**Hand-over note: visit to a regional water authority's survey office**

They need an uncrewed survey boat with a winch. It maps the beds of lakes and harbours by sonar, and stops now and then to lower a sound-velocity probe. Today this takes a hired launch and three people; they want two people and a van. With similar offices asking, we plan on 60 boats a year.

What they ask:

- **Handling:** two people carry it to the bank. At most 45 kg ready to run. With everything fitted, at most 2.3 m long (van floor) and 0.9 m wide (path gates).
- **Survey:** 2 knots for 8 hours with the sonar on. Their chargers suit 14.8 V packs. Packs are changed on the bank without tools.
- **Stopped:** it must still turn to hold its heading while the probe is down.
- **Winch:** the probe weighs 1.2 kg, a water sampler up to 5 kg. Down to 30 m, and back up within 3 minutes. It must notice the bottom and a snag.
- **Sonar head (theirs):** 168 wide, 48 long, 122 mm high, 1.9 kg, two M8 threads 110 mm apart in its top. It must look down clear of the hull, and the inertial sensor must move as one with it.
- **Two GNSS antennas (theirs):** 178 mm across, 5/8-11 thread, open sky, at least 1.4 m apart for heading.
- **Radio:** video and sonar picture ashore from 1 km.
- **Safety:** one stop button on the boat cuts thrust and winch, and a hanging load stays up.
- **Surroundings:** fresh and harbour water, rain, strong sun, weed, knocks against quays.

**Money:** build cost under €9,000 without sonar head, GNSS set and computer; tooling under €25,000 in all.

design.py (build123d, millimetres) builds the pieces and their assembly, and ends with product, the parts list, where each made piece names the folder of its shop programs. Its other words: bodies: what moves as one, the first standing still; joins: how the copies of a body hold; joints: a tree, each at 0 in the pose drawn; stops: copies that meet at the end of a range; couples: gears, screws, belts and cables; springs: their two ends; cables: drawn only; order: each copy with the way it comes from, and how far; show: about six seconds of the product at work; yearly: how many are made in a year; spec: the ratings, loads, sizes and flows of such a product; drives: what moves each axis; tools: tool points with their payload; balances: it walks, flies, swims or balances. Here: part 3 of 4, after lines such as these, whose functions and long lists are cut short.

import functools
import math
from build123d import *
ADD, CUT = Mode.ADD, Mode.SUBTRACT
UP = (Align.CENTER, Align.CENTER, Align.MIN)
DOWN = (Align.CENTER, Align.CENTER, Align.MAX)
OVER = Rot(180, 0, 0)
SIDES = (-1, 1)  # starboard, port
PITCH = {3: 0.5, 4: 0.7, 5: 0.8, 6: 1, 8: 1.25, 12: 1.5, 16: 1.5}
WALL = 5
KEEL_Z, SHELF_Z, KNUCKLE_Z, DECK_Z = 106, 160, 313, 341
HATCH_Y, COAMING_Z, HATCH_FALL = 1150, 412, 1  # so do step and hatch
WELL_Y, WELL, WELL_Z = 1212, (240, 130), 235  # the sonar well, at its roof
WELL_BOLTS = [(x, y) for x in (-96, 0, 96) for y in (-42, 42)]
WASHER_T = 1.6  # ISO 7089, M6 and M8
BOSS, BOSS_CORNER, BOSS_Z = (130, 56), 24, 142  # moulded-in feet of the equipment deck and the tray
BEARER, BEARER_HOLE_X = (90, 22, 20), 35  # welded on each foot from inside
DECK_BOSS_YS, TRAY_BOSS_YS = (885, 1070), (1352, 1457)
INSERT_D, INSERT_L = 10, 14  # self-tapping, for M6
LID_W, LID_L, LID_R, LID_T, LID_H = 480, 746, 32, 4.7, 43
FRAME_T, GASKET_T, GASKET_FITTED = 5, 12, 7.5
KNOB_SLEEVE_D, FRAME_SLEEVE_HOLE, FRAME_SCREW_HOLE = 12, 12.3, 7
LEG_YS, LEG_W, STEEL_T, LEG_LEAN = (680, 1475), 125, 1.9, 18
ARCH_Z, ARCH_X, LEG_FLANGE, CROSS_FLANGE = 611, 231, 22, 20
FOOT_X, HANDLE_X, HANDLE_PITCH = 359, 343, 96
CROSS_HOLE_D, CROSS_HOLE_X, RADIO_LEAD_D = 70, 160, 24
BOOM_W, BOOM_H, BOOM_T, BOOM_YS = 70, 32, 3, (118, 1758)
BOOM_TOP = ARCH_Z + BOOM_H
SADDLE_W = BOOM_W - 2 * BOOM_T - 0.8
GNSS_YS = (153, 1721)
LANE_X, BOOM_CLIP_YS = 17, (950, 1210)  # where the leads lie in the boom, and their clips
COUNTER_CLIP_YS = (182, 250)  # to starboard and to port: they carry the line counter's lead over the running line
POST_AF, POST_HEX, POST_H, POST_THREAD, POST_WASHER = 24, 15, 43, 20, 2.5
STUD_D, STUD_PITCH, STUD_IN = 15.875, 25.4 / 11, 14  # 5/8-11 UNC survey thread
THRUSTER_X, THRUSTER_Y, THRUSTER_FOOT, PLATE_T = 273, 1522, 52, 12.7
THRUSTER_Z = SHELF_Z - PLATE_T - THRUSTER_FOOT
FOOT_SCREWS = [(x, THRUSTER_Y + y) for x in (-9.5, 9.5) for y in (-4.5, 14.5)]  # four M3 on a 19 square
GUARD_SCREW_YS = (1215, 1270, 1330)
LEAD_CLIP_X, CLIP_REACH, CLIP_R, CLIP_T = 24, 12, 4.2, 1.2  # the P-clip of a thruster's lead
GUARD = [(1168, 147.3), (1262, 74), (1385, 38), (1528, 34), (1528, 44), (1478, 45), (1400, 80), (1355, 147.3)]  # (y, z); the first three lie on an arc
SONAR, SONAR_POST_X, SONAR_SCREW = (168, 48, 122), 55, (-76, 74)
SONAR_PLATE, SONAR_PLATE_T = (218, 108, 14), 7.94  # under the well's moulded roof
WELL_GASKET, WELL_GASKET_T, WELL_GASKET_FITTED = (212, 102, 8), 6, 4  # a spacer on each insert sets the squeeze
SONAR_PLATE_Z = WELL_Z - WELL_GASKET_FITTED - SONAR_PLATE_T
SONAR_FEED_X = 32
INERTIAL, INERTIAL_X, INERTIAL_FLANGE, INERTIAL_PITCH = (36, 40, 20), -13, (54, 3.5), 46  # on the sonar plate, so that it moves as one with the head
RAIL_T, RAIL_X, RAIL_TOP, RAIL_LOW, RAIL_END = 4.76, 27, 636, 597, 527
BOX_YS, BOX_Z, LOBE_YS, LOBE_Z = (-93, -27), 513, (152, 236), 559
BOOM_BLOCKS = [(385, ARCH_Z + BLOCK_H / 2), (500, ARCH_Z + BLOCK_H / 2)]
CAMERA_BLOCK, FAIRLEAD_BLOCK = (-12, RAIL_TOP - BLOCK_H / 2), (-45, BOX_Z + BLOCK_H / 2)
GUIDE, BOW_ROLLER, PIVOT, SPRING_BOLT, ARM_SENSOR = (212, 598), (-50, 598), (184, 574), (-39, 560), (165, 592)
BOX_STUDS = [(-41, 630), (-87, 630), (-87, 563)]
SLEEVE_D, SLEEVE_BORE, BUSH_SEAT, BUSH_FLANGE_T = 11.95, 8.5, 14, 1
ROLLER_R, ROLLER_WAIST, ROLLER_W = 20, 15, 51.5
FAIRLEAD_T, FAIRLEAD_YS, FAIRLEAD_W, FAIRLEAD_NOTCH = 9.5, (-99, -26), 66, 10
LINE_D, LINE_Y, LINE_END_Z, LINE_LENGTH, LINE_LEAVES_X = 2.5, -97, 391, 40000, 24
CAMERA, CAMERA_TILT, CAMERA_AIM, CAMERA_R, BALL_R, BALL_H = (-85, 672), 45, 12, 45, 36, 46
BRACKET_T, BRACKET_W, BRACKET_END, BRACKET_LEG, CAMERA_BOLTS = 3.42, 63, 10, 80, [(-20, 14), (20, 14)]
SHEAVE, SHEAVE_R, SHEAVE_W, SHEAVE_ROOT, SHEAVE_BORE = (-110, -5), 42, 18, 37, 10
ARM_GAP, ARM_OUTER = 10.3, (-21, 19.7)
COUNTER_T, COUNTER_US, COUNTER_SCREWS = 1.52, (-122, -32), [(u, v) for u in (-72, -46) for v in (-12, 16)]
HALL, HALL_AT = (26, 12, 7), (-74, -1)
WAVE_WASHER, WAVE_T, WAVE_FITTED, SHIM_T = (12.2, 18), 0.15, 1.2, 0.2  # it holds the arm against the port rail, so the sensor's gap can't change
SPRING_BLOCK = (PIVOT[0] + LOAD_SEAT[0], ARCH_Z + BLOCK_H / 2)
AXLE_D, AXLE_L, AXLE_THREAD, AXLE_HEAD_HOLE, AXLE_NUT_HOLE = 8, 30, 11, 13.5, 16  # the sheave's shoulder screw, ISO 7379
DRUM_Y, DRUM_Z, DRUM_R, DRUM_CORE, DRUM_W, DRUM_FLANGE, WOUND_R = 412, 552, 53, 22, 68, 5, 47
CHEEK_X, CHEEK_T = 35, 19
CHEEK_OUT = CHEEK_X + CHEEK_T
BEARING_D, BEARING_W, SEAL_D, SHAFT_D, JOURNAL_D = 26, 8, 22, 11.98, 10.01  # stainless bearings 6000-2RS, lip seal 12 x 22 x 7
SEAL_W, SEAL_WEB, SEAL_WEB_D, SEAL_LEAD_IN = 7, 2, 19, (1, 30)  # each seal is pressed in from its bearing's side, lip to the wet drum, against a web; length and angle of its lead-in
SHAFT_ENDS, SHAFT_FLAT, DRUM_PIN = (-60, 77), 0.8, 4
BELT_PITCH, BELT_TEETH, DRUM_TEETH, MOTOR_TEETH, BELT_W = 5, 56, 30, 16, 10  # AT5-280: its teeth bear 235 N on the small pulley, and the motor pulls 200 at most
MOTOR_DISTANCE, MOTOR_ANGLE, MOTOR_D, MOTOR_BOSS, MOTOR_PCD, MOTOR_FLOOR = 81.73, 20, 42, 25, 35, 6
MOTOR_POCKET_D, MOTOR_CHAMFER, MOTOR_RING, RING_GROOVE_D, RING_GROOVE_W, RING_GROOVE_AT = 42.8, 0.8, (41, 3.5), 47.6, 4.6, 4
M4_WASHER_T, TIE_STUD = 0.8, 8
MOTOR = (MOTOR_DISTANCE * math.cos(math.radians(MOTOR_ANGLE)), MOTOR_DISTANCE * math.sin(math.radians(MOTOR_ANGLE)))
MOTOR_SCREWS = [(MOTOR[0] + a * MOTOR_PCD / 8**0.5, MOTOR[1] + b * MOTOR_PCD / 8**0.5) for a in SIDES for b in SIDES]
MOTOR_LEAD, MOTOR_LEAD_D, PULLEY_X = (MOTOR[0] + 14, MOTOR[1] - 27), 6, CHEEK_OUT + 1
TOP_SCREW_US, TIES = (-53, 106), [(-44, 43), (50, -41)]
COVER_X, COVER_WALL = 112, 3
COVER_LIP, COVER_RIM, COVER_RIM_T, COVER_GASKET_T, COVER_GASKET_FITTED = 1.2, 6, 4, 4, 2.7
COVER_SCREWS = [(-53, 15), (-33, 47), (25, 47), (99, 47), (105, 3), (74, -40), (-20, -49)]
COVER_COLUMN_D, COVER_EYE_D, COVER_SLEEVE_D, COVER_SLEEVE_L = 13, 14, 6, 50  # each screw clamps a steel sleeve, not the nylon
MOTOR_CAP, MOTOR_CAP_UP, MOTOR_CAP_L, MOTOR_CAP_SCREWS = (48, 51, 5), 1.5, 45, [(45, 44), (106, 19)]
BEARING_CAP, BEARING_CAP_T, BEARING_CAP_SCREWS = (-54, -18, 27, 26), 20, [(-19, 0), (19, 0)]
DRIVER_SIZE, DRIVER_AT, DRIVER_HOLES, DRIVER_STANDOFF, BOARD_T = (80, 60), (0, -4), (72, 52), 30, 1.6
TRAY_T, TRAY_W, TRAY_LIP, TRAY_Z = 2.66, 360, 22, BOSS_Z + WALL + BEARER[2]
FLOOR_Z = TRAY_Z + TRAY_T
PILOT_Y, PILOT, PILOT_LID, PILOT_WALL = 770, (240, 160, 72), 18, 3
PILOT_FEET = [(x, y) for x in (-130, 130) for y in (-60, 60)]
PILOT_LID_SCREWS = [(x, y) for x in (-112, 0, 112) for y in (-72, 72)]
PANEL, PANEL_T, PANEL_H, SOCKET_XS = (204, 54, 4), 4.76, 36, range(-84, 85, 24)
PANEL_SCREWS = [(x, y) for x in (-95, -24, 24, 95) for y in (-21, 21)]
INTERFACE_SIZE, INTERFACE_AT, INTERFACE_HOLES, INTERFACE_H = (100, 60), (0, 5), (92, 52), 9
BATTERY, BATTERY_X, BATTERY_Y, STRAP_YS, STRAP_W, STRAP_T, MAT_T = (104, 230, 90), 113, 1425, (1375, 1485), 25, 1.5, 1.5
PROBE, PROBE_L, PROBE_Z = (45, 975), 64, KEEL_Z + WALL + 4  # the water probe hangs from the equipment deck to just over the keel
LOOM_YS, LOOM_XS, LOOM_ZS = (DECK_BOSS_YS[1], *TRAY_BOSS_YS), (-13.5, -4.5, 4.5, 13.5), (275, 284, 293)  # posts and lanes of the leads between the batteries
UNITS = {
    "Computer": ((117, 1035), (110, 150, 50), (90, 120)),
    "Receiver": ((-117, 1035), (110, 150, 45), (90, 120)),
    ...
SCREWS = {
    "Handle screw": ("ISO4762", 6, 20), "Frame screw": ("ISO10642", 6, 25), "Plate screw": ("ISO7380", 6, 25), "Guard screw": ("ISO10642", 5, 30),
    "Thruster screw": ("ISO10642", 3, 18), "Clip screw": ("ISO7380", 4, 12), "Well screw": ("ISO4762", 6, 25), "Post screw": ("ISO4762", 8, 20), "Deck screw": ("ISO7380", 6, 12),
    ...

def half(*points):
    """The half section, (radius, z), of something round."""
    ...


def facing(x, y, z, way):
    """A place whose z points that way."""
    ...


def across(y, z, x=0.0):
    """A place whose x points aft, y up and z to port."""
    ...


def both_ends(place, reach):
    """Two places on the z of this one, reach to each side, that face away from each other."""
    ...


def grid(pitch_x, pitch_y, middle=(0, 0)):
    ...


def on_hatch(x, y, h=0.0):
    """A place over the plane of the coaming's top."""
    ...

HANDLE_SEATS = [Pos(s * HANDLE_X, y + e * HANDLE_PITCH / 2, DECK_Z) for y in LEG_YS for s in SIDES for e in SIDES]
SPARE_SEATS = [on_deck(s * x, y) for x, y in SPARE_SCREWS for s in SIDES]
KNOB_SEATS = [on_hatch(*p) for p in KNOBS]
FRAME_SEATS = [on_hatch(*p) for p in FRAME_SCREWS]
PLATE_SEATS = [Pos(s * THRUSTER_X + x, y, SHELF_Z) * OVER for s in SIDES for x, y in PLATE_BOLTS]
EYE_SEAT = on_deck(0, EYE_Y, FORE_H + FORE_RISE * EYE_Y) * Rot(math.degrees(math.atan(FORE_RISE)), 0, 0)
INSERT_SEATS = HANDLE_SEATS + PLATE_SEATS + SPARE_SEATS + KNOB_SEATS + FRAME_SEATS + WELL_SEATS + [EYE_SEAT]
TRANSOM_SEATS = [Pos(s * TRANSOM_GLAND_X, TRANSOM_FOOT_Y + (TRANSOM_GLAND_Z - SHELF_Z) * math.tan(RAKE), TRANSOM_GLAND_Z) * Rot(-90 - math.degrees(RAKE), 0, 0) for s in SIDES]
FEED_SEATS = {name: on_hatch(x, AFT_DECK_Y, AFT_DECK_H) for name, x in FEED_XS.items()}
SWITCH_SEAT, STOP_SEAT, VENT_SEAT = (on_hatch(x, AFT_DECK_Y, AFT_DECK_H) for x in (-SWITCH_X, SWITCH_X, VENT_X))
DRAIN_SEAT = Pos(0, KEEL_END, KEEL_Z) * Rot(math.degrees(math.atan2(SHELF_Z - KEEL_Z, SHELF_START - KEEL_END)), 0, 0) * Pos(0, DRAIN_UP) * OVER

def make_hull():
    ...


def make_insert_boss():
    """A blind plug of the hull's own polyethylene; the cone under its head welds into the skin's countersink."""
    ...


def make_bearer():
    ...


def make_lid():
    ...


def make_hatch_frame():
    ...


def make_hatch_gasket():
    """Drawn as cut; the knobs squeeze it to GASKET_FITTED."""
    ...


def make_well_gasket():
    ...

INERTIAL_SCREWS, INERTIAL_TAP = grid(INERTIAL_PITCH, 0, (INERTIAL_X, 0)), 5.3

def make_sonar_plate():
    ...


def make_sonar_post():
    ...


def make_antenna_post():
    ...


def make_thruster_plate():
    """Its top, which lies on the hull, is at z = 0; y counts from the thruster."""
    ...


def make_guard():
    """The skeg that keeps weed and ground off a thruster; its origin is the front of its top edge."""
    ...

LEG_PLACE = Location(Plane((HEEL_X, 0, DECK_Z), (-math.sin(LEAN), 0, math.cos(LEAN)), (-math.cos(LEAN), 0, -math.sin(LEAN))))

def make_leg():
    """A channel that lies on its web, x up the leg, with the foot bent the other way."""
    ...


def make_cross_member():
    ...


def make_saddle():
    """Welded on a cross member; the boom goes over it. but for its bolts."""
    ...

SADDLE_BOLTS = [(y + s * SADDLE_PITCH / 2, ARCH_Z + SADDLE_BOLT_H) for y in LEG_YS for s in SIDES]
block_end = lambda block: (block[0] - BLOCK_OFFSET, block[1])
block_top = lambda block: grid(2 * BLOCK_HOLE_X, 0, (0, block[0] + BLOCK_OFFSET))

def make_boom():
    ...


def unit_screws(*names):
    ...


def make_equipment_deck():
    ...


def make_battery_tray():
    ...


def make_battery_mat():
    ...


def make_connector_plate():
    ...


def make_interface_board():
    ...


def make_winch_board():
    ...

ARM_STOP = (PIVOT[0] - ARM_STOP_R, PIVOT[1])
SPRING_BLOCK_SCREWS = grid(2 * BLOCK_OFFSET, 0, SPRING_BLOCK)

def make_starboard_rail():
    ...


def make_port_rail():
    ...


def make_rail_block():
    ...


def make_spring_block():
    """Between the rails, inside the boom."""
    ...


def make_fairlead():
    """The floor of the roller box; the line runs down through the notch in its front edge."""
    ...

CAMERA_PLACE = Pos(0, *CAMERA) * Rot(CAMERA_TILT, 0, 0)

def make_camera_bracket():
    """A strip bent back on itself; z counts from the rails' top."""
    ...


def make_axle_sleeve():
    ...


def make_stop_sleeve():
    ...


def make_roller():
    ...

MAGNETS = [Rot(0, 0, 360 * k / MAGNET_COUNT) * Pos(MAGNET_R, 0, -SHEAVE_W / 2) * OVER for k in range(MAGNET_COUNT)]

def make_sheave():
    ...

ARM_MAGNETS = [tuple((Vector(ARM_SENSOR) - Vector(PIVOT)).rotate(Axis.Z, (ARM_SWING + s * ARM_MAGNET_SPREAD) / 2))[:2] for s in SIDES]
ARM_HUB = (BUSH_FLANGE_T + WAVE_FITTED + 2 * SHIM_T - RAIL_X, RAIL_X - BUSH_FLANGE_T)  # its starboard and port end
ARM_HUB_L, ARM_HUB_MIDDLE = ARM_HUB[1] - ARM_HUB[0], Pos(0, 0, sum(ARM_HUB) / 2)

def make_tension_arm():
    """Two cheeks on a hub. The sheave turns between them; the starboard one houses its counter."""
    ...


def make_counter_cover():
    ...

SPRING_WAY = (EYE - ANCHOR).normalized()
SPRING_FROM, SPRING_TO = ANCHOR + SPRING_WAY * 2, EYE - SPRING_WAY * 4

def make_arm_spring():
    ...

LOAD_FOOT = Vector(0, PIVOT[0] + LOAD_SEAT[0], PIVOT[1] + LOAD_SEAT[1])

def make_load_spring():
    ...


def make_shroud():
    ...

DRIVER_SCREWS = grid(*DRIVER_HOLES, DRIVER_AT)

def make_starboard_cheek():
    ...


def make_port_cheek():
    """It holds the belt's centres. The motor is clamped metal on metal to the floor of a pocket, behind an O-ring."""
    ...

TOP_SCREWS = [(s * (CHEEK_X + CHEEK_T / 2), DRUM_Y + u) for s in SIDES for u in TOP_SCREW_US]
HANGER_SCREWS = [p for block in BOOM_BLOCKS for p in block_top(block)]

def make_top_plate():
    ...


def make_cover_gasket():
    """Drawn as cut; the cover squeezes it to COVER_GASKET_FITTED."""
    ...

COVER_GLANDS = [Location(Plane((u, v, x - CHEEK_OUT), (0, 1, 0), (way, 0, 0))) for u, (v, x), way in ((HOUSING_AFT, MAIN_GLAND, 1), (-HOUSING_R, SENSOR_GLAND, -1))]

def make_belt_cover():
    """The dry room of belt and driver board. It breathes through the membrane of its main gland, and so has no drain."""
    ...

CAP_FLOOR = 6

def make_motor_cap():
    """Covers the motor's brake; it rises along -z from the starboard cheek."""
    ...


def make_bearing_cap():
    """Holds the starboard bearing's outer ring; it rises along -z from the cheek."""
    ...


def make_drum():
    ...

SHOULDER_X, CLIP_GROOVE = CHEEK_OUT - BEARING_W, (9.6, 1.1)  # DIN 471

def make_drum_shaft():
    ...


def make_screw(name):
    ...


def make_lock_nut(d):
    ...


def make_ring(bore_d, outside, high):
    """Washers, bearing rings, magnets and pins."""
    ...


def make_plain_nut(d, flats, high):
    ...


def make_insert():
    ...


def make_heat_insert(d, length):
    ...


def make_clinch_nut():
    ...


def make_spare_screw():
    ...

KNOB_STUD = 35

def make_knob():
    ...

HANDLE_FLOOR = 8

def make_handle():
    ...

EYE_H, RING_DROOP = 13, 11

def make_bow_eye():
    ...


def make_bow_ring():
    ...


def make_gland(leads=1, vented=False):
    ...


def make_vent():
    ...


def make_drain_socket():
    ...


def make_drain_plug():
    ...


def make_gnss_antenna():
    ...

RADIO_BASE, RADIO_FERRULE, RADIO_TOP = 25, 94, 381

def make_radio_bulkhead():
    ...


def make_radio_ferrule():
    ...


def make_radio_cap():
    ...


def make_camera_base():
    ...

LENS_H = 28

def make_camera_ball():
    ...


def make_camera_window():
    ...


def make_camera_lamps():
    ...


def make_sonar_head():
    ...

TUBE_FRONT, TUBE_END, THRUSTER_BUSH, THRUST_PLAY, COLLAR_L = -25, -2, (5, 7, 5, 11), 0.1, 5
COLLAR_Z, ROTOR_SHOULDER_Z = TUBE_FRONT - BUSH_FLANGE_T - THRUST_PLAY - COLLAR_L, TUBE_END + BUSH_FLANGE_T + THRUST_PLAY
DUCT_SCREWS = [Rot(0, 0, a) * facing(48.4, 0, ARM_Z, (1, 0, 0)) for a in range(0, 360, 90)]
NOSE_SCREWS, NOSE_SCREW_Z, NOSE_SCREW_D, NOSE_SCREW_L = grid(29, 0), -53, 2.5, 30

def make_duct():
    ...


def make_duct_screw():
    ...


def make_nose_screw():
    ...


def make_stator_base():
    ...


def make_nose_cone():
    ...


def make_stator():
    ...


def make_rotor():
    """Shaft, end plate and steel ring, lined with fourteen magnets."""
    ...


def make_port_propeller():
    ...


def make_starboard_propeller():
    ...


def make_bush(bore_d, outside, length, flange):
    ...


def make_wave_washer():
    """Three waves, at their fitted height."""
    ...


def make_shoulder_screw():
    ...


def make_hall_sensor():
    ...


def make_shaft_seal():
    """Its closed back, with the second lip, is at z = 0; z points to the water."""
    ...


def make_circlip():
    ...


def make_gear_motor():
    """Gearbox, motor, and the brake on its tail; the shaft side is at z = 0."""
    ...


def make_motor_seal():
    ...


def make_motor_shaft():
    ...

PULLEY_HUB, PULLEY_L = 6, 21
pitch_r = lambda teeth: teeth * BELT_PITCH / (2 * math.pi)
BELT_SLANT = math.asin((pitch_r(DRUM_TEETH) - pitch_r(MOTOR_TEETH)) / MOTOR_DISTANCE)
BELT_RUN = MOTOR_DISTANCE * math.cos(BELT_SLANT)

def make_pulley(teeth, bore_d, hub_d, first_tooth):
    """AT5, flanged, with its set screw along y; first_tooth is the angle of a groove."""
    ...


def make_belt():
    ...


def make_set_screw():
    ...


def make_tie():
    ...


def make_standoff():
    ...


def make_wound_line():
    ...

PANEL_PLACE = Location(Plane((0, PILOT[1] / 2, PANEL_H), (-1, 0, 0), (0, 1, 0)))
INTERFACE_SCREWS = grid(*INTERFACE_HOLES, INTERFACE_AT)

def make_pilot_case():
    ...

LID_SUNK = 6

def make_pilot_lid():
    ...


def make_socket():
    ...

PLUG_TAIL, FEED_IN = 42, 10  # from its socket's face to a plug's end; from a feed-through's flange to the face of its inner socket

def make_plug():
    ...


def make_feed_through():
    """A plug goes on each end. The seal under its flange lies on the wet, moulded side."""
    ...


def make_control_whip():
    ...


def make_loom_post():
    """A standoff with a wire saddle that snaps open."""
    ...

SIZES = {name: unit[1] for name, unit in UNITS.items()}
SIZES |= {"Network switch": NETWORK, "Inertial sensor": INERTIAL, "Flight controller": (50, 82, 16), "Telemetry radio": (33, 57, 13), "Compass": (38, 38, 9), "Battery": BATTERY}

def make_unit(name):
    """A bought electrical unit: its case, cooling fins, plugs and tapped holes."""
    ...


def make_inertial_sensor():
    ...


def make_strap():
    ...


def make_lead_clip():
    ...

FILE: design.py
def make_boom_clip():
    """A loop under the boom's web that carries two leads, one over the other."""
    with BuildPart() as part:
        Box(20, 20, 1.5, align=DOWN)
        with BuildSketch(Plane.XZ):
            with Locations((0, -12.5)):
                RectangleRounded(11.5, 24, 3)
                RectangleRounded(8.5, 21, 2, mode=CUT)
        extrude(amount=5, both=True)
    return part.part


def make_grommet():
    """In the hole through a cross member and its saddle."""
    r, t = RADIO_LEAD_D / 2, 2 * STEEL_T
    with BuildPart() as part:
        revolve(half((3, -2), (r + 3, -2), (r + 3, 0), (r, 0), (r, t), (r + 0.8, t), (r - 1, t + 2), (3, t + 2)), Axis.Z)
    return part.part


SWITCH_DEPTH = 47


@functools.cache
def make_switch_body(head):
    """A sealed switch for a 22 mm hole, with a mushroom or a wing on top."""
    with BuildPart() as part:
        revolve(half((0, -SWITCH_DEPTH), (10, -SWITCH_DEPTH), (10, -14), (11, -14), (11, 0), (15, 0), (15, 11), (8, 11), (8, 20), (0, 20)), Axis.Z)
        if head == "mushroom":
            revolve(half((0, 20), (15, 20), (15, 32), (12, 37), (0, 39)), Axis.Z)
        else:
            with Locations((0, 0, 20)):
                Box(36, 8, 16, align=UP)
    return part.part


# Where everything sits

def inside(seat):
    """The place on the hull's inner face behind a seat."""
    return seat * Pos(0, 0, -WALL) * OVER


def through(places, thickness):
    """The places on the far side of what these stand on."""
    return [p * Pos(0, 0, -thickness) * OVER for p in places]


def lifted(places, h):
    return [p * Pos(0, 0, h) for p in places]


def spots(place, points, z=0.0):
    return [place * Pos(*p, z) for p in points]


RAIL_OUT, HATCH_STACK = RAIL_X + RAIL_T, 2 * GASKET_FITTED + FRAME_T
THRUSTERS = [Location(Plane((s * THRUSTER_X, THRUSTER_Y, THRUSTER_Z), (-1, 0, 0), (0, 1, 0))) for s in SIDES]
LEAD_CLIPS = [Location(Plane((s * (THRUSTER_X - LEAD_CLIP_X), THRUSTER_Y, SHELF_Z - PLATE_T), (-s, 0, 0), (0, 0, -1))) for s in SIDES]
SONAR_TOP, DECK, UNDER_DECK = Pos(0, WELL_Y, SONAR_PLATE_Z + SONAR_PLATE_T), Pos(0, 0, FLOOR_Z), Pos(0, 0, TRAY_Z)
SONAR_FOOT = Pos(0, WELL_Y, SONAR_PLATE_Z)
PILOT_PLACE, HOUSING, ARM = Pos(0, PILOT_Y, FLOOR_Z), across(DRUM_Y, DRUM_Z), across(*PIVOT)
PANEL_FACE, COVER, SHEAVE_PLACE = PILOT_PLACE * PANEL_PLACE * Pos(0, 0, PANEL_T), HOUSING * Pos(0, 0, CHEEK_OUT), ARM * Pos(*SHEAVE)
STARBOARD_FACE = HOUSING * Pos(0, 0, -CHEEK_OUT)
AXLES = [across(*p) for p in (GUIDE, BOW_ROLLER, PIVOT)]
BALL = Pos((CAMERA_PLACE * Pos(0, 0, BALL_H)).position) * Rot(90 - CAMERA_AIM, 0, 0)
GNSS_Z = BOOM_TOP + POST_WASHER + POST_H - STUD_IN
RADIO = Pos(0, LEG_YS[0], BOOM_TOP)
PULLEYS = [HOUSING * Pos(0, 0, PULLEY_X), HOUSING * Pos(*MOTOR, PULLEY_X)]
BEARER_SEATS = [Pos(s * BEARER_HOLE_X, y, TRAY_Z) for y in DECK_BOSS_YS + TRAY_BOSS_YS for s in SIDES]
LOOM_SEATS = [Pos(0, y, TRAY_Z) for y in LOOM_YS]
SONAR_FEED = SONAR_FOOT * Pos(SONAR_FEED_X, 0) * OVER
COAX_FEEDS, NETWORK_FEEDS, WINCH_FEEDS = list(FEED_SEATS.values())[:4], [FEED_SEATS["camera"], SONAR_FEED], [FEED_SEATS["winch"]]
COVER_SEATS = [COVER * p for p in COVER_GLANDS]
BOOM_BOLT_SEATS = [p for y, z in SADDLE_BOLTS for p in both_ends(across(y, z), BOOM_W / 2)]
AXLE_SEATS = [p for axle in AXLES[:2] for p in both_ends(axle, RAIL_OUT)] + both_ends(ARM, RAIL_OUT)[1:]
STOP_SEATS, ANCHOR_SEATS, SENSOR_SEAT = both_ends(across(*ARM_STOP), RAIL_OUT), both_ends(across(*SPRING_BOLT), RAIL_OUT), across(*ARM_SENSOR, RAIL_OUT)
ARM_FLANGE = ARM * Pos(0, 0, ARM_HUB[0] - BUSH_FLANGE_T) * OVER
AXLE_HEAD, AXLE_END = both_ends(SHEAVE_PLACE, AXLE_L / 2)
SENSOR_REACH, SENSOR_L = RAIL_OUT - ARM_OUTER[1] - 1.5, 30
# The belt's teeth lie in the pulleys' grooves.
DRUM_GROOVE = 90 + MOTOR_ANGLE - math.degrees(BELT_SLANT - BELT_PITCH / 2 / pitch_r(DRUM_TEETH))
MOTOR_GROOVE = 90 + MOTOR_ANGLE - math.degrees(BELT_SLANT + (BELT_PITCH / 2 - BELT_RUN) / pitch_r(MOTOR_TEETH))

UNIT_PLACES = {name: DECK * Pos(*unit[0]) for name, unit in UNITS.items()}
UNIT_PLACES |= {name: PILOT_PLACE * Pos(x, y, PILOT_WALL) for name, x, y in (("Flight controller", -82, -10), ("Telemetry radio", 82, 20), ("Compass", 82, -42))}
UNIT_PLACES["Network switch"] = UNIT_PLACES["Computer"] * Pos(0, 20, SIZES["Computer"][2])
UNIT_PLACES["Inertial sensor"] = SONAR_TOP * Pos(INERTIAL_X, 0)

PLACES = {
    "Bearer": [Pos(0, y, BOSS_Z + WALL) for y in DECK_BOSS_YS + TRAY_BOSS_YS],
    "Insert boss": INSERT_SEATS,
    "Insert": INSERT_SEATS + BEARER_SEATS + LOOM_SEATS,
    "Spare screw": SPARE_SEATS,
    "Twin gland": COVER_SEATS[1:],
    "Vent gland": COVER_SEATS[:1],
    "Gland": TRANSOM_SEATS,
    "Gland nut": [inside(p) for p in (*TRANSOM_SEATS, VENT_SEAT)] + through(COVER_SEATS, COVER_WALL),
    "Coax feed-through": COAX_FEEDS,
    "Network feed-through": NETWORK_FEEDS,
    "Winch feed-through": WINCH_FEEDS,
    "Feed-through nut": [inside(p) for p in FEED_SEATS.values()] + through([SONAR_FEED], SONAR_PLATE_T),
    "Coax plug": through(COAX_FEEDS, FEED_IN) + COAX_FEEDS[:3],
    "Network plug": through(NETWORK_FEEDS, FEED_IN) + NETWORK_FEEDS,
    "Winch plug": through(WINCH_FEEDS, FEED_IN) + WINCH_FEEDS,
    "Switch nut": [inside(SWITCH_SEAT), inside(STOP_SEAT)],
    "Drain nut": [inside(DRAIN_SEAT)],
    "Hatch gasket": [on_hatch(0, HATCH_Y, h + (GASKET_FITTED - GASKET_T) / 2) for h in (0, GASKET_FITTED + FRAME_T)],
    "Knob sleeve": KNOB_SEATS,
    "Frame spacer": FRAME_SEATS,

    "Frame screw": lifted(FRAME_SEATS, GASKET_FITTED + FRAME_T - 0.1),
    "Knob": lifted(KNOB_SEATS, HATCH_STACK + LID_T),
    "Thruster plate": [Pos(s * THRUSTER_X, THRUSTER_Y, SHELF_Z) for s in SIDES],
    "Plate washer": lifted(PLATE_SEATS, PLATE_T),
    "Plate screw": lifted(PLATE_SEATS, PLATE_T + WASHER_T),
    "Guard": [across(*GUARD[0], s * THRUSTER_X) for s in SIDES],
    "Guard screw": [Pos(s * THRUSTER_X, y, SHELF_Z - 0.1) for s in SIDES for y in GUARD_SCREW_YS],
    "Thruster screw": [Pos(s * THRUSTER_X + x, y, SHELF_Z - 0.1) for s in SIDES for x, y in FOOT_SCREWS],
    "Lead clip": LEAD_CLIPS,
    "Clip screw": lifted(LEAD_CLIPS, CLIP_T),
    "Thruster bush": [t * p for t in THRUSTERS for p in (Pos(0, 0, TUBE_FRONT) * OVER, Pos(0, 0, TUBE_END))],
    "Duct screw": [t * p for t in THRUSTERS for p in DUCT_SCREWS],
    "Nose screw": [p * OVER for t in THRUSTERS for p in spots(t, NOSE_SCREWS, NOSE_SCREW_Z)],
    "Sonar post": [Pos(s * SONAR_POST_X, WELL_Y, SONAR[2]) for s in SIDES],
    "Well spacer": spots(SONAR_TOP, WELL_BOLTS),
    "Well screw": [p * OVER for p in spots(SONAR_FOOT, WELL_BOLTS)],
    "Inertial screw": spots(SONAR_TOP, INERTIAL_SCREWS, INERTIAL_FLANGE[1]),
    "Seal ring": spots(SONAR_TOP, grid(2 * SONAR_POST_X, 0)),
    "Post screw": spots(SONAR_TOP, grid(2 * SONAR_POST_X, 0), 1) + [Pos(0, y, BOOM_TOP - BOOM_T) * OVER for y in GNSS_YS],
    "Deck screw": lifted(BEARER_SEATS, TRAY_T),
    "Loom post": lifted(LOOM_SEATS, TRAY_T),
    "Unit screw": [p * OVER for p in spots(UNDER_DECK, unit_screws(*UNITS))],
    "Flange screw": spots(PILOT_PLACE, PILOT_FEET, PILOT_WALL),
    "M4 nut": through(spots(PILOT_PLACE, PILOT_FEET), TRAY_T) + ANCHOR_SEATS[1:],
    "Lid screw": spots(PILOT_PLACE, PILOT_LID_SCREWS, PILOT[2] + PILOT_LID - LID_SUNK),
    "Panel screw": spots(PANEL_FACE, PANEL_SCREWS),
    "Socket": spots(PANEL_FACE, [(x, 0) for x in SOCKET_XS]),
    "Plug": spots(PANEL_FACE, [(x, 0) for x in SOCKET_XS]),
    "Board screw": spots(PILOT_PLACE, INTERFACE_SCREWS, INTERFACE_H + BOARD_T) + spots(HOUSING, DRIVER_SCREWS, CHEEK_OUT + DRIVER_STANDOFF + BOARD_T),
    "Battery mat": [DECK * Pos(s * BATTERY_X, BATTERY_Y) for s in SIDES],
    "Battery": [DECK * Pos(s * BATTERY_X, BATTERY_Y, MAT_T) for s in SIDES],
    "Strap": [DECK * Pos(s * BATTERY_X, y) for s in SIDES for y in STRAP_YS],
    "Leg": [Pos(0, y) * Rot(0, 0, turn) * LEG_PLACE for y in LEG_YS for turn in (180, 0)],
    "Cross member": [Pos(0, y, ARCH_Z) for y in LEG_YS],
    "Clinch nut": through(BOOM_BOLT_SEATS, (BOOM_W - SADDLE_W) / 2 + STEEL_T),
    "Handle": [Pos(s * HANDLE_X, y, DECK_Z + STEEL_T) for y in LEG_YS for s in SIDES],
    "Handle screw": lifted(HANDLE_SEATS, STEEL_T + HANDLE_FLOOR),
    "M6 washer": BOOM_BOLT_SEATS + [AXLE_END],
    "M6 nut": lifted([AXLE_END], WASHER_T),
    "Boom bolt": lifted(BOOM_BOLT_SEATS, WASHER_T),
    "Boom clip": [Pos(s * LANE_X, y, BOOM_TOP - BOOM_T) for s, y in [*zip(SIDES, COUNTER_CLIP_YS), *((s, y) for y in BOOM_CLIP_YS for s in SIDES)]],
    "Post washer": [Pos(0, y, BOOM_TOP) for y in GNSS_YS],
    "GNSS antenna": [Pos(0, y, GNSS_Z) * Rot(0, 0, turn) for y, turn in zip(GNSS_YS, (0, 180))],
    "Rail block": [Pos(0, *p) for p in (*BOOM_BLOCKS, CAMERA_BLOCK, FAIRLEAD_BLOCK)],
    "Rail screw": [p for block in BOOM_BLOCKS for p in both_ends(across(*block_end(block)), BOOM_W / 2)],
    "Box screw": [p for block in (CAMERA_BLOCK, FAIRLEAD_BLOCK) for p in both_ends(across(*block_end(block)), RAIL_OUT)],
    "Block screw": [p for at in SPRING_BLOCK_SCREWS for p in both_ends(across(*at), RAIL_OUT - 0.1)],
    "Box stud": [across(*at, RAIL_X) * OVER for at in BOX_STUDS],
    "Housing screw": [p * OVER for p in spots(Location(), HANGER_SCREWS, ARCH_Z - RAIL_T)] + spots(Location(), TOP_SCREWS, ARCH_Z),
    "Fairlead screw": [p * OVER for p in spots(Location(), block_top(FAIRLEAD_BLOCK), BOX_Z - FAIRLEAD_T)],
    "Bracket screw": spots(Location(), block_top(CAMERA_BLOCK), RAIL_TOP + BRACKET_T),
    "Camera bolt": through(spots(CAMERA_PLACE, CAMERA_BOLTS), BRACKET_T),
    "Axle bush": [p for axle in AXLES[:2] for p in both_ends(axle, ROLLER_W / 2)] + both_ends(ARM * ARM_HUB_MIDDLE, ARM_HUB_L / 2),
    "Shim": [ARM_FLANGE, ARM_FLANGE * Pos(0, 0, SHIM_T + WAVE_FITTED)],
    "Wave washer": lifted([ARM_FLANGE], SHIM_T),
    "M8 washer": AXLE_SEATS,
    "Axle bolt": lifted(AXLE_SEATS[1:4:2], WASHER_T),
    "M8 nut": lifted(AXLE_SEATS[::2], WASHER_T),
    "Pivot screw": both_ends(ARM, RAIL_OUT)[:1],
    "Stop screw": STOP_SEATS[:1],
    "M5 nut": STOP_SEATS[1:],
    "Spring screw": ANCHOR_SEATS[:1],  # only a pin for the spring's hook; its lock nut is run up to touch
    "Sheave bush": both_ends(SHEAVE_PLACE, SHEAVE_W / 2),
    "Magnet": lifted([SHEAVE_PLACE * p for p in MAGNETS] + spots(ARM, ARM_MAGNETS, ARM_OUTER[1]), -3),
    "Counter screw": [p * OVER for p in spots(ARM, COUNTER_SCREWS, ARM_OUTER[0] - COUNTER_T)],
    "M3 insert": [p * OVER for p in spots(ARM, COUNTER_SCREWS, ARM_OUTER[0])],
    "Sensor nut": [SENSOR_SEAT, *through([SENSOR_SEAT], RAIL_T), DECK * Pos(*PROBE), UNDER_DECK * Pos(*PROBE) * OVER],
    "Tie": spots(HOUSING, TIES),
    "Tie screw": [p * OVER for p in spots(STARBOARD_FACE, TIES)],
    "Outer ring": both_ends(HOUSING, SHOULDER_X),
    "Shaft seal": [p * OVER for p in both_ends(HOUSING, CHEEK_X + SEAL_WEB + SEAL_W)],
    "M4 washer": spots(COVER, MOTOR_SCREWS) + spots(COVER, COVER_SCREWS, COVER_SLEEVE_L),
    "Motor screw": spots(COVER, MOTOR_SCREWS, M4_WASHER_T),
    "Set screw": [p * facing(0, flat + 6, PULLEY_HUB / 2, (0, 1, 0)) for p, flat in zip(PULLEYS, (JOURNAL_D / 2 - SHAFT_FLAT, 3))],
    "Standoff": spots(HOUSING, DRIVER_SCREWS, CHEEK_OUT),
    "Cover sleeve": spots(COVER, COVER_SCREWS),
    "Cover screw": spots(COVER, COVER_SCREWS, COVER_SLEEVE_L + M4_WASHER_T),
    "Cap screw": [p * OVER for p in spots(STARBOARD_FACE, BEARING_CAP_SCREWS + MOTOR_CAP_SCREWS, -CAP_FLOOR)],
}

if __name__ == "__main__":
    assembly = Compound(children=[
        Location() * make_hull(),  # Hull-1
        on_hatch(0, HATCH_Y, HATCH_STACK) * make_lid(),  # Lid-1
        on_hatch(0, HATCH_Y, GASKET_FITTED) * make_hatch_frame(),  # Hatch frame-1
        *[p * make_hatch_gasket() for p in PLACES["Hatch gasket"]],  # Hatch gasket
        *[p * make_ring(6.4, KNOB_SLEEVE_D, HATCH_STACK) for p in PLACES["Knob sleeve"]],  # Knob sleeve
        *[p * make_ring(6.4, INSERT_D, GASKET_FITTED) for p in PLACES["Frame spacer"]],  # Frame spacer
        *[p * make_screw("Frame screw") for p in PLACES["Frame screw"]],  # Frame screw
        *[p * make_knob() for p in PLACES["Knob"]],  # Knob
        *[p * make_bearer() for p in PLACES["Bearer"]],  # Bearer
        *[p * make_insert_boss() for p in PLACES["Insert boss"]],  # Insert boss
        *[p * make_insert() for p in PLACES["Insert"]],  # Insert
        *[p * make_spare_screw() for p in PLACES["Spare screw"]],  # Spare screw
        EYE_SEAT * make_bow_eye(),  # Bow eye-1
        EYE_SEAT * Pos(0, 0, EYE_H - 2) * Rot(RING_DROOP, 0, 0) * Pos(0, -19) * make_bow_ring(),  # Bow ring-1
        *[p * make_gland() for p in PLACES["Gland"]],  # Gland
        *[p * make_gland(leads=2) for p in PLACES["Twin gland"]],  # Twin gland
        *[p * make_gland(vented=True) for p in PLACES["Vent gland"]],  # Vent gland
        *[p * make_plain_nut(12, 17, 4) for p in PLACES["Gland nut"]],  # Gland nut
        VENT_SEAT * make_vent(),  # Vent-1
        *[p * make_feed_through() for p in PLACES["Coax feed-through"]],  # Coax feed-through
        *[p * make_feed_through() for p in PLACES["Network feed-through"]],  # Network feed-through
        *[p * make_feed_through() for p in PLACES["Winch feed-through"]],  # Winch feed-through
        *[p * make_plain_nut(12, 16, 4) for p in PLACES["Feed-through nut"]],  # Feed-through nut
        *[p * make_plug() for p in PLACES["Coax plug"]],  # Coax plug
        *[p * make_plug() for p in PLACES["Network plug"]],  # Network plug
        *[p * make_plug() for p in PLACES["Winch plug"]],  # Winch plug
        FEED_SEATS["whip"] * make_control_whip(),  # Control whip-1
        DRAIN_SEAT * make_drain_socket(),  # Drain socket-1
        DRAIN_SEAT * make_drain_plug(),  # Drain plug-1
        *[p * make_plain_nut(22, 27, 5) for p in PLACES["Drain nut"]],  # Drain nut
        SWITCH_SEAT * make_switch_body("wing"),  # Main switch-1
        STOP_SEAT * make_switch_body("mushroom"),  # Stop button-1
        *[p * make_plain_nut(22, 27, 5) for p in PLACES["Switch nut"]],  # Switch nut

        *[p * make_thruster_plate() for p in PLACES["Thruster plate"]],  # Thruster plate
        *[p * make_ring(6.4, 18, WASHER_T) for p in PLACES["Plate washer"]],  # Plate washer
        *[p * make_screw("Plate screw") for p in PLACES["Plate screw"]],  # Plate screw
        *[p * make_guard() for p in PLACES["Guard"]],  # Guard
        *[p * make_screw("Guard screw") for p in PLACES["Guard screw"]],  # Guard screw
        *[p * make_screw("Thruster screw") for p in PLACES["Thruster screw"]],  # Thruster screw
        *[p * make_lead_clip() for p in PLACES["Lead clip"]],  # Lead clip
        *[p * make_screw("Clip screw") for p in PLACES["Clip screw"]],  # Clip screw
        *[p * make_duct() for p in THRUSTERS],  # Duct
        *[p * make_duct_screw() for p in PLACES["Duct screw"]],  # Duct screw
        *[p * make_stator_base() for p in THRUSTERS],  # Stator base
        *[p * make_nose_cone() for p in THRUSTERS],  # Nose cone
        *[p * make_nose_screw() for p in PLACES["Nose screw"]],  # Nose screw
        *[p * make_stator() for p in THRUSTERS],  # Stator
        *[p * make_bush(*THRUSTER_BUSH) for p in PLACES["Thruster bush"]],  # Thruster bush
        *[p * make_rotor() for p in THRUSTERS],  # Rotor
        *[p * make_ring(4.94, 11, COLLAR_L) for p in lifted(THRUSTERS, COLLAR_Z)],  # Collar
        THRUSTERS[0] * make_starboard_propeller(),  # Starboard propeller-1
        THRUSTERS[1] * make_port_propeller(),  # Port propeller-1

        Pos(0, WELL_Y) * make_sonar_head(),  # Sonar head-1
        *[p * make_sonar_post() for p in PLACES["Sonar post"]],  # Sonar post
        SONAR_FOOT * make_sonar_plate(),  # Sonar plate-1
        SONAR_TOP * Pos(0, 0, (WELL_GASKET_FITTED - WELL_GASKET_T) / 2) * make_well_gasket(),  # Well gasket-1
        *[p * make_ring(6.4, INSERT_D, WELL_GASKET_FITTED) for p in PLACES["Well spacer"]],  # Well spacer
        *[p * make_screw("Well screw") for p in PLACES["Well screw"]],  # Well screw
        *[p * make_ring(10.6, 14, 1) for p in PLACES["Seal ring"]],  # Seal ring
        *[p * make_ring(7.8, 10.6, 1.25) for p in lifted(PLACES["Seal ring"], -0.125)],  # Seal lip
        *[p * make_screw("Post screw") for p in PLACES["Post screw"]],  # Post screw
        UNIT_PLACES["Inertial sensor"] * make_inertial_sensor(),  # Inertial sensor-1
        *[p * make_screw("Inertial screw") for p in PLACES["Inertial screw"]],  # Inertial screw

        UNDER_DECK * make_equipment_deck(),  # Equipment deck-1
        UNDER_DECK * make_battery_tray(),  # Battery tray-1
        *[p * make_screw("Deck screw") for p in PLACES["Deck screw"]],  # Deck screw
        *[p * make_loom_post() for p in PLACES["Loom post"]],  # Loom post
        Pos(*PROBE, PROBE_Z) * make_ring(0, 8, PROBE_L),  # Water probe-1
        *[p * make_screw("Unit screw") for p in PLACES["Unit screw"]],  # Unit screw
        UNIT_PLACES["Computer"] * make_unit("Computer"),  # Computer-1
        UNIT_PLACES["Network switch"] * make_unit("Network switch"),  # Network switch-1
        UNIT_PLACES["Receiver"] * make_unit("Receiver"),  # Receiver-1
        UNIT_PLACES["Network radio"] * make_unit("Network radio"),  # Network radio-1
        UNIT_PLACES["Fuse block"] * make_unit("Fuse block"),  # Fuse block-1
        UNIT_PLACES["Contactor"] * make_unit("Contactor"),  # Contactor-1
        UNIT_PLACES["Converter"] * make_unit("Converter"),  # Converter-1
        UNIT_PLACES["Starboard controller"] * make_unit("Starboard controller"),  # Starboard controller-1
        UNIT_PLACES["Port controller"] * make_unit("Port controller"),  # Port controller-1
        *[p * make_battery_mat() for p in PLACES["Battery mat"]],  # Battery mat
        *[p * make_unit("Battery") for p in PLACES["Battery"]],  # Battery
        *[p * make_strap() for p in PLACES["Strap"]],  # Strap
        PILOT_PLACE * make_pilot_case(),  # Autopilot case-1
        PILOT_PLACE * Pos(0, 0, PILOT[2] + PILOT_LID) * OVER * make_pilot_lid(),  # Autopilot lid-1
        *[p * make_screw("Lid screw") for p in PLACES["Lid screw"]],  # Lid screw
        *[p * make_screw("Flange screw") for p in PLACES["Flange screw"]],  # Flange screw
        *[p * make_lock_nut(4) for p in PLACES["M4 nut"]],  # M4 nut
        PILOT_PLACE * PANEL_PLACE * make_connector_plate(),  # Connector plate-1
        *[p * make_screw("Panel screw") for p in PLACES["Panel screw"]],  # Panel screw
        *[p * make_socket() for p in PLACES["Socket"]],  # Socket
        *[p * make_plug() for p in PLACES["Plug"]],  # Plug
        PILOT_PLACE * Pos(*INTERFACE_AT, INTERFACE_H) * make_interface_board(),  # Interface board-1
        *[p * make_screw("Board screw") for p in PLACES["Board screw"]],  # Board screw
        UNIT_PLACES["Flight controller"] * make_unit("Flight controller"),  # Flight controller-1
        UNIT_PLACES["Telemetry radio"] * make_unit("Telemetry radio"),  # Telemetry radio-1
        UNIT_PLACES["Compass"] * make_unit("Compass"),  # Compass-1

        *[p * make_leg() for p in PLACES["Leg"]],  # Leg
        *[p * make_cross_member() for p in PLACES["Cross member"]],  # Cross member
        *[p * make_saddle() for p in PLACES["Cross member"]],  # Saddle
        *[p * make_clinch_nut() for p in PLACES["Clinch nut"]],  # Clinch nut
        Pos(0, LEG_YS[0], ARCH_Z - STEEL_T) * make_grommet(),  # Grommet-1
        *[p * make_handle() for p in PLACES["Handle"]],  # Handle
        *[p * make_screw("Handle screw") for p in PLACES["Handle screw"]],  # Handle screw
        Pos(0, 0, ARCH_Z) * make_boom(),  # Boom-1
        *[p * make_ring(6.4, 12, WASHER_T) for p in PLACES["M6 washer"]],  # M6 washer
        *[p * make_screw("Boom bolt") for p in PLACES["Boom bolt"]],  # Boom bolt
        *[p * make_boom_clip() for p in PLACES["Boom clip"]],  # Boom clip
        *[p * make_ring(8.4, 30, POST_WASHER) for p in PLACES["Post washer"]],  # Post washer
        *[p * make_antenna_post() for p in lifted(PLACES["Post washer"], POST_WASHER)],  # Antenna post
        *[p * make_gnss_antenna() for p in PLACES["GNSS antenna"]],  # GNSS antenna
        RADIO * make_radio_bulkhead(),  # Radio bulkhead-1
        RADIO * Pos(0, 0, -BOOM_T) * OVER * make_plain_nut(16, 19, 3),  # Bulkhead nut-1
        RADIO * make_radio_ferrule(),  # Radio ferrule-1
        RADIO * Pos(0, 0, RADIO_FERRULE) * make_ring(16, 19.5, RADIO_TOP - RADIO_FERRULE - 2),  # Radome tube-1
        RADIO * Pos(0, 0, RADIO_TOP) * make_radio_cap(),  # Radome cap-1

        across(0, ARCH_Z, -RAIL_OUT) * make_starboard_rail(),  # Starboard rail-1
        across(0, ARCH_Z, RAIL_X) * make_port_rail(),  # Port rail-1
        *[p * make_rail_block() for p in PLACES["Rail block"]],  # Rail block
        *[p * make_screw("Rail screw") for p in PLACES["Rail screw"]],  # Rail screw
        *[p * make_screw("Box screw") for p in PLACES["Box screw"]],  # Box screw
        *[p * make_screw("Box stud") for p in PLACES["Box stud"]],  # Box stud
        Pos(0, *SPRING_BLOCK) * make_spring_block(),  # Spring block-1
        *[p * make_screw("Block screw") for p in PLACES["Block screw"]],  # Block screw
        Pos(0, 0, BOX_Z) * make_fairlead(),  # Fairlead-1
        *[p * make_screw("Fairlead screw") for p in PLACES["Fairlead screw"]],  # Fairlead screw
        Pos(0, 0, RAIL_TOP) * make_camera_bracket(),  # Camera bracket-1
        *[p * make_screw("Bracket screw") for p in PLACES["Bracket screw"]],  # Bracket screw
        *[p * make_screw("Camera bolt") for p in PLACES["Camera bolt"]],  # Camera bolt
        CAMERA_PLACE * make_camera_base(),  # Camera base-1
        BALL * make_camera_ball(),  # Camera ball-1
        BALL * Pos(0, 0, LENS_H) * make_camera_window(),  # Camera window-1
        BALL * Pos(0, 0, LENS_H + 1) * make_camera_lamps(),  # Camera lamps-1
        *[p * make_axle_sleeve() for p in AXLES],  # Axle sleeve
        *[p * make_bush(12, BUSH_SEAT, 9, 20) for p in PLACES["Axle bush"]],  # Axle bush
        *[p * make_roller() for p in AXLES[:2]],  # Roller
        *[p * make_screw("Axle bolt") for p in PLACES["Axle bolt"]],  # Axle bolt
        *[p * make_screw("Pivot screw") for p in PLACES["Pivot screw"]],  # Pivot screw
        *[p * make_ring(8.4, 16, WASHER_T) for p in PLACES["M8 washer"]],  # M8 washer
        *[p * make_lock_nut(8) for p in PLACES["M8 nut"]],  # M8 nut
        ARM * make_tension_arm(),  # Tension arm-1
        *[p * make_ring(*WAVE_WASHER, SHIM_T) for p in PLACES["Shim"]],  # Shim
        *[p * make_wave_washer() for p in PLACES["Wave washer"]],  # Wave washer
        *[p * make_heat_insert(3, 6) for p in PLACES["M3 insert"]],  # M3 insert
        SHEAVE_PLACE * make_sheave(),  # Sheave-1
        *[p * make_bush(8, SHEAVE_BORE, 7.5, 15) for p in PLACES["Sheave bush"]],  # Sheave bush
        AXLE_HEAD * make_shoulder_screw(),  # Shoulder screw-1
        *[p * make_lock_nut(6) for p in PLACES["M6 nut"]],  # M6 nut
        *[p * make_ring(0, 6, 3) for p in PLACES["Magnet"]],  # Magnet
        ARM * Pos(*HALL_AT, ARM_OUTER[0] + 0.2) * make_hall_sensor(),  # Line counter-1
        ARM * Pos(0, 0, ARM_OUTER[0] - COUNTER_T) * make_counter_cover(),  # Counter cover-1
        *[p * make_screw("Counter screw") for p in PLACES["Counter screw"]],  # Counter screw
        SENSOR_SEAT * Pos(0, 0, -SENSOR_REACH) * make_ring(0, 8, SENSOR_L),  # Arm sensor-1
        *[p * make_plain_nut(8, 13, 4) for p in PLACES["Sensor nut"]],  # Sensor nut
        across(*ARM_STOP) * make_stop_sleeve(),  # Stop sleeve-1
        *[p * make_screw("Stop screw") for p in PLACES["Stop screw"]],  # Stop screw
        *[p * make_lock_nut(5) for p in PLACES["M5 nut"]],  # M5 nut
        *[p * make_screw("Spring screw") for p in PLACES["Spring screw"]],  # Spring screw
        facing(*SPRING_FROM, SPRING_WAY) * make_arm_spring(),  # Arm spring-1
        Pos(LOAD_FOOT) * make_load_spring(),  # Load spring-1

        Pos(0, DRUM_Y, ARCH_Z - RAIL_T) * make_top_plate(),  # Top plate-1
        *[p * make_screw("Housing screw") for p in PLACES["Housing screw"]],  # Housing screw
        HOUSING * Pos(0, 0, -CHEEK_X) * make_starboard_cheek(),  # Starboard cheek-1
        HOUSING * Pos(0, 0, CHEEK_X) * make_port_cheek(),  # Port cheek-1
        HOUSING * make_shroud(),  # Shroud-1
        *[p * make_tie() for p in PLACES["Tie"]],  # Tie
        *[p * make_screw("Tie screw") for p in PLACES["Tie screw"]],  # Tie screw
        *[p * make_ring(15.1, BEARING_D, BEARING_W) for p in PLACES["Outer ring"]],  # Outer ring
        *[p * make_ring(10, 15.1, BEARING_W) for p in PLACES["Outer ring"]],  # Inner ring
        *[p * make_shaft_seal() for p in PLACES["Shaft seal"]],  # Shaft seal
        HOUSING * make_drum_shaft(),  # Drum shaft-1
        HOUSING * make_drum(),  # Drum-1
        HOUSING * Rot(-90, 0, 0) * Pos(0, 0, -18) * make_ring(0, DRUM_PIN, 36),  # Drum pin-1
        HOUSING * make_wound_line(),  # Wound line-1
        Pos(0, LINE_Y, LINE_END_Z) * make_ring(0, LINE_D + 1, 10),  # Line end-1
        STARBOARD_FACE * OVER * make_circlip(),  # Circlip-1
        STARBOARD_FACE * make_bearing_cap(),  # Bearing cap-1
        STARBOARD_FACE * make_motor_cap(),  # Motor cap-1
        *[p * make_screw("Cap screw") for p in PLACES["Cap screw"]],  # Cap screw
        HOUSING * Pos(*MOTOR, CHEEK_OUT - MOTOR_FLOOR) * make_gear_motor(),  # Gear motor-1
        HOUSING * Pos(*MOTOR, CHEEK_OUT - MOTOR_FLOOR) * make_motor_shaft(),  # Motor shaft-1
        HOUSING * Pos(*MOTOR, CHEEK_X + RING_GROOVE_AT + RING_GROOVE_W / 2) * make_motor_seal(),  # Motor seal-1
        HOUSING * Pos(*MOTOR_LEAD, CHEEK_OUT - 5) * make_ring(4, MOTOR_LEAD_D + 0.4, 5),  # Lead seal-1
        *[p * make_ring(4.3, 9, M4_WASHER_T) for p in PLACES["M4 washer"]],  # M4 washer
        *[p * make_screw("Motor screw") for p in PLACES["Motor screw"]],  # Motor screw
        PULLEYS[0] * make_pulley(DRUM_TEETH, 10.03, 34, DRUM_GROOVE),  # Drum pulley-1
        PULLEYS[1] * make_pulley(MOTOR_TEETH, 8, 18, MOTOR_GROOVE),  # Motor pulley-1
        *[p * make_set_screw() for p in PLACES["Set screw"]],  # Set screw

        PULLEYS[0] * Pos(0, 0, (PULLEY_HUB + PULLEY_L) / 2) * Rot(0, 0, MOTOR_ANGLE) * make_belt(),  # Belt-1
        *[p * make_standoff() for p in PLACES["Standoff"]],  # Standoff
        HOUSING * Pos(*DRIVER_AT, CHEEK_OUT + DRIVER_STANDOFF) * make_winch_board(),  # Winch board-1
        HOUSING * Pos(0, 0, CHEEK_OUT + (COVER_GASKET_FITTED - COVER_GASKET_T) / 2) * make_cover_gasket(),  # Cover gasket-1
        COVER * make_belt_cover(),  # Belt cover-1
        *[p * make_ring(4.3, COVER_SLEEVE_D, COVER_SLEEVE_L) for p in PLACES["Cover sleeve"]],  # Cover sleeve
        *[p * make_screw("Cover screw") for p in PLACES["Cover screw"]],  # Cover screw
    ])


# The product

def one(*names):
    return [f"{name}-1" for name in names]


def nth(name, *numbers):
    return [f"{name}-{k}" for k in numbers]


def every(name):
    return nth(name, *range(1, len(PLACES[name]) + 1))


def xyz(point):
    return [round(v, 4) for v in Vector(getattr(point, "position", point))]


def made(name, material, finish, **more):
    return {name: {"folder": name.lower().replace(" ", "_"), "material": material, "finish": finish, **more}}


def bought(name, what, material, finish=None, grams=None, *threads, **more):
    entry = {"bought": what, "material": material, "finish": finish or material, "grams": grams, "threads": list(threads), **more}
    return {name: {key: value for key, value in entry.items() if value}}


def thread(male, d, start, end, place=Location(), pitch=None):
    return {"male": male, "d": d, "pitch": pitch or PITCH[d], "from": xyz(place * Pos(0, 0, start)), "to": xyz(place * Pos(0, 0, end))}


def tapped_holes(d, depth, places):
    return [thread(False, d, 0, -depth, p) for p in places]


def unit(name, what, finish, grams, material="ABS"):
    holes = [Pos(*p) * OVER for p in grid(*UNITS[name][2])] if name in UNITS else []
    return bought(name, what, material, finish, grams, *tapped_holes(4, 9, holes))


STAINLESS, ALUMINIUM, SHEET, ACETAL, EPDM = "stainless steel 316", "aluminium 6061-T6", "aluminium 5052-H32", "acetal (POM)", "rubber EPDM"
YELLOW, BLACK, PAINTED, ANODISED, WHITE, BLUE, RUBBER = "#e9cb00 plastic", "black plastic", "black paint", "black anodised", "white plastic", "#1596e0 plastic", "black rubber"
BLACKENED = ("Rail screw", "Box screw", "Housing screw", "Bracket screw", "Stop screw", "Cap screw", "Handle screw", "Block screw")
THRUSTER = "thruster, flooded brushless outrunner 7-20 V 390 W 3500 rpm, 50 N, duct 97, potted lead"
GEAR_MOTOR = "planetary gear motor 42 mm, 12 V 60 W, 200 rpm, 1.9 N m, IP65, with power-off brake"
CAMERA_UNIT = "ball turret IP camera, PoE 48 V 4 W, IP67, with friction clamp ring"
DRAIN, BONDED_SEAL = "boat drain for a 22 hole, with screw plug M16 and both seals", "bonded seal M8, 8.7 x 14 x 1, self-centring"
WHIP = "glass-fibre omnidirectional antenna 2.4 GHz 8 dBi, N plug"
COUPLINGS = {"Coax": "TNC, 50 ohm", "Network": "M12 X-coded, 8 poles, Ethernet with PoE", "Winch": "M12 Y-coded, 4 poles of 6 A in pairs and 4 of 0.5 A"}

PIECES = {
    **made("Hull", "HDPE", YELLOW), **made("Lid", "ASA", YELLOW), **made("Hatch frame", "HDPE", YELLOW), **made("Hatch gasket", "foam", RUBBER),
    **made("Insert boss", "HDPE", YELLOW), **made("Bearer", "HDPE", BLACK), **made("Thruster plate", "HDPE", BLACK), **made("Guard", "HDPE", BLACK),
    **made("Sonar post", STAINLESS, STAINLESS), **made("Sonar plate", ALUMINIUM, "aluminium"), **made("Well gasket", "foam", RUBBER),
    **made("Equipment deck", SHEET, "aluminium"), **made("Battery tray", SHEET, "aluminium"), **made("Battery mat", EPDM, RUBBER), **made("Connector plate", ALUMINIUM, ANODISED),
    **made("Interface board", "FR4", "green plastic"), **made("Winch board", "FR4", "green plastic"),
    **made("Leg", "steel DC01", PAINTED), **made("Cross member", "steel DC01", PAINTED), **made("Saddle", "steel DC01", PAINTED),
    **made("Boom", "aluminium 6063-T6", PAINTED), **made("Antenna post", STAINLESS, STAINLESS, threads=[thread(True, STUD_D, POST_H, POST_H - POST_THREAD, pitch=round(STUD_PITCH, 3))]),
    **made("Starboard rail", ALUMINIUM, ANODISED), **made("Port rail", ALUMINIUM, ANODISED), **made("Rail block", ALUMINIUM, ANODISED), **made("Spring block", ALUMINIUM, ANODISED),
    **made("Fairlead", ACETAL, BLACK), **made("Camera bracket", SHEET, ANODISED), **made("Axle sleeve", STAINLESS, STAINLESS), **made("Stop sleeve", STAINLESS, STAINLESS),
    **made("Roller", ALUMINIUM, "aluminium"), **made("Sheave", ALUMINIUM, "aluminium"), **made("Tension arm", "PA12", BLACK),
    **made("Counter cover", SHEET, "dark grey anodised"), **made("Arm spring", "stainless steel 304", "stainless steel 304"), **made("Load spring", "stainless steel 304", "stainless steel 304"),
    **made("Top plate", ALUMINIUM, ANODISED), **made("Starboard cheek", ACETAL, BLACK), **made("Port cheek", ALUMINIUM, ANODISED), **made("Shroud", SHEET, ANODISED),
    **made("Drum", ALUMINIUM, ANODISED), **made("Drum shaft", STAINLESS, STAINLESS), **made("Bearing cap", "PA12", BLACK), **made("Motor cap", "PA12", BLACK),
    **made("Belt cover", "PA12", PAINTED), **made("Cover gasket", "foam", RUBBER),

    **{name: {"bought": f"{standard} M{d}x{length}", "material": STAINLESS, "finish": "blackened steel" if name in BLACKENED else STAINLESS} for name, (standard, d, length) in SCREWS.items()},
    **{name: {"bought": what, "material": STAINLESS, "finish": STAINLESS} for name, what in {
        "M4 nut": "ISO10511 M4", "M5 nut": "ISO7040 M5", "M6 nut": "ISO7040 M6", "M8 nut": "ISO7040 M8", "M4 washer": "ISO7089 M4", "M6 washer": "ISO7089 M6", "M8 washer": "ISO7089 M8", "Sensor nut": "ISO4035 M8x1",
        "Clinch nut": "CLINCH M6", "Set screw": "ISO4026 M4x6", "Drum pin": "ISO2338 4x36", "Outer ring": "BEARING 6000", "Inner ring": "BEARING 6000"}.items()},
    "Magnet": {"bought": "MAGNET 6x3"}, "M3 insert": {"bought": "INSERT M3x6"}, "Motor seal": {"bought": f"ORING {MOTOR_RING[0]}x{MOTOR_RING[1]}", "material": EPDM, "finish": RUBBER},
    **bought("Insert", f"self-tapping insert M6 x {INSERT_L}, outside M{INSERT_D} x 1.5", STAINLESS, None, 4.5, thread(False, 6, 0, -INSERT_L), thread(True, INSERT_D, 0, -INSERT_L, pitch=-1.5)),
    **bought("Well spacer", "spacer 6.4 x 10 x 4", STAINLESS, None, 1.5), **bought("Frame spacer", "spacer 6.4 x 10 x 7.5", "PA6", BLACK, 0.4),
    **bought("Knob sleeve", "round spacer M6 x 20, bore 6.4, outside 12, nylon", "PA6", BLACK, 1.8), **bought("Cover sleeve", "spacer 4.3 x 6 x 50", STAINLESS, None, 5.5),
    **bought("Seal ring", BONDED_SEAL, STAINLESS, None, 0.5), **bought("Seal lip", BONDED_SEAL, "rubber NBR", RUBBER, 0.1),
    **bought("Lead clip", "P-clip for 6, hole 4.5", "PA6", BLACK, 1), **bought("Boom clip", "self-adhesive cable clip that snaps open, base 20 x 20", "PA6", BLACK, 2),
    **bought("Loom post", "wire saddle 36 x 27 that snaps open, on a standoff M6 x 100", "PA6", WHITE, 14, thread(True, 6, 0, -12)),
    **bought("Spare screw", "truss head screw M6 x 10", STAINLESS, None, 6, thread(True, 6, 0, -10)),
    **bought("Knob", "lobed knob 38 with stainless stud M6 x 35", "PA6-GF30", BLACK, 26, thread(True, 6, 0, -KNOB_STUD)),
    **bought("Handle", "bridge handle, 96 between holes", "PA6-GF30", BLACK, 75),
    **bought("Bow eye", "ring bolt M6 with ring 42", STAINLESS, None, 18, thread(True, 6, 0, -12)), **bought("Bow ring", "ring bolt M6 with ring 42", STAINLESS, None, 14),
    **bought("Gland", "cable gland M12 x 1.5, IP68, for 3 to 7, long thread", "brass C360", "nickel", 16, thread(True, 12, 0, -10)),
    **bought("Twin gland", "cable gland M12 x 1.5, IP68, with a seal for two leads of 2.5 to 3", "brass C360", "nickel", 16, thread(True, 12, 0, -10)),
    **bought("Vent gland", "cable gland M12 x 1.5, IP68, for 3 to 7, with a venting membrane", "brass C360", "nickel", 16, thread(True, 12, 0, -10)),
    **bought("Gland nut", "gland lock nut M12 x 1.5", "brass C360", "nickel", 4, thread(False, 12, 0, 4)),
    **bought("Vent", "membrane vent M12 x 1.5, IP68", "PA6", BLACK, 3, thread(True, 12, 0, -10)),
    **{name: entry for kind, what in COUPLINGS.items() for name, entry in (
        bought(f"{kind} feed-through", f"sealed bulkhead feed-through {what}, IP68", "brass C360", "nickel", 26, thread(True, 12, 0, -FEED_IN - 12, pitch=1), thread(True, 12, 3, 12, pitch=1))
        | bought(f"{kind} plug", f"sealed cable plug {what}, IP68", "PA6", BLACK, 14, thread(False, 12, 4, 12, pitch=1))).items()},
    **bought("Feed-through nut", "panel nut M12 x 1", "brass C360", "nickel", 4, thread(False, 12, 0, 4, pitch=1)),
    **bought("Control whip", "quarter-wave whip antenna 900 MHz, TNC plug", "PA6", BLACK, 18, thread(False, 12, 4, 12, pitch=1)),
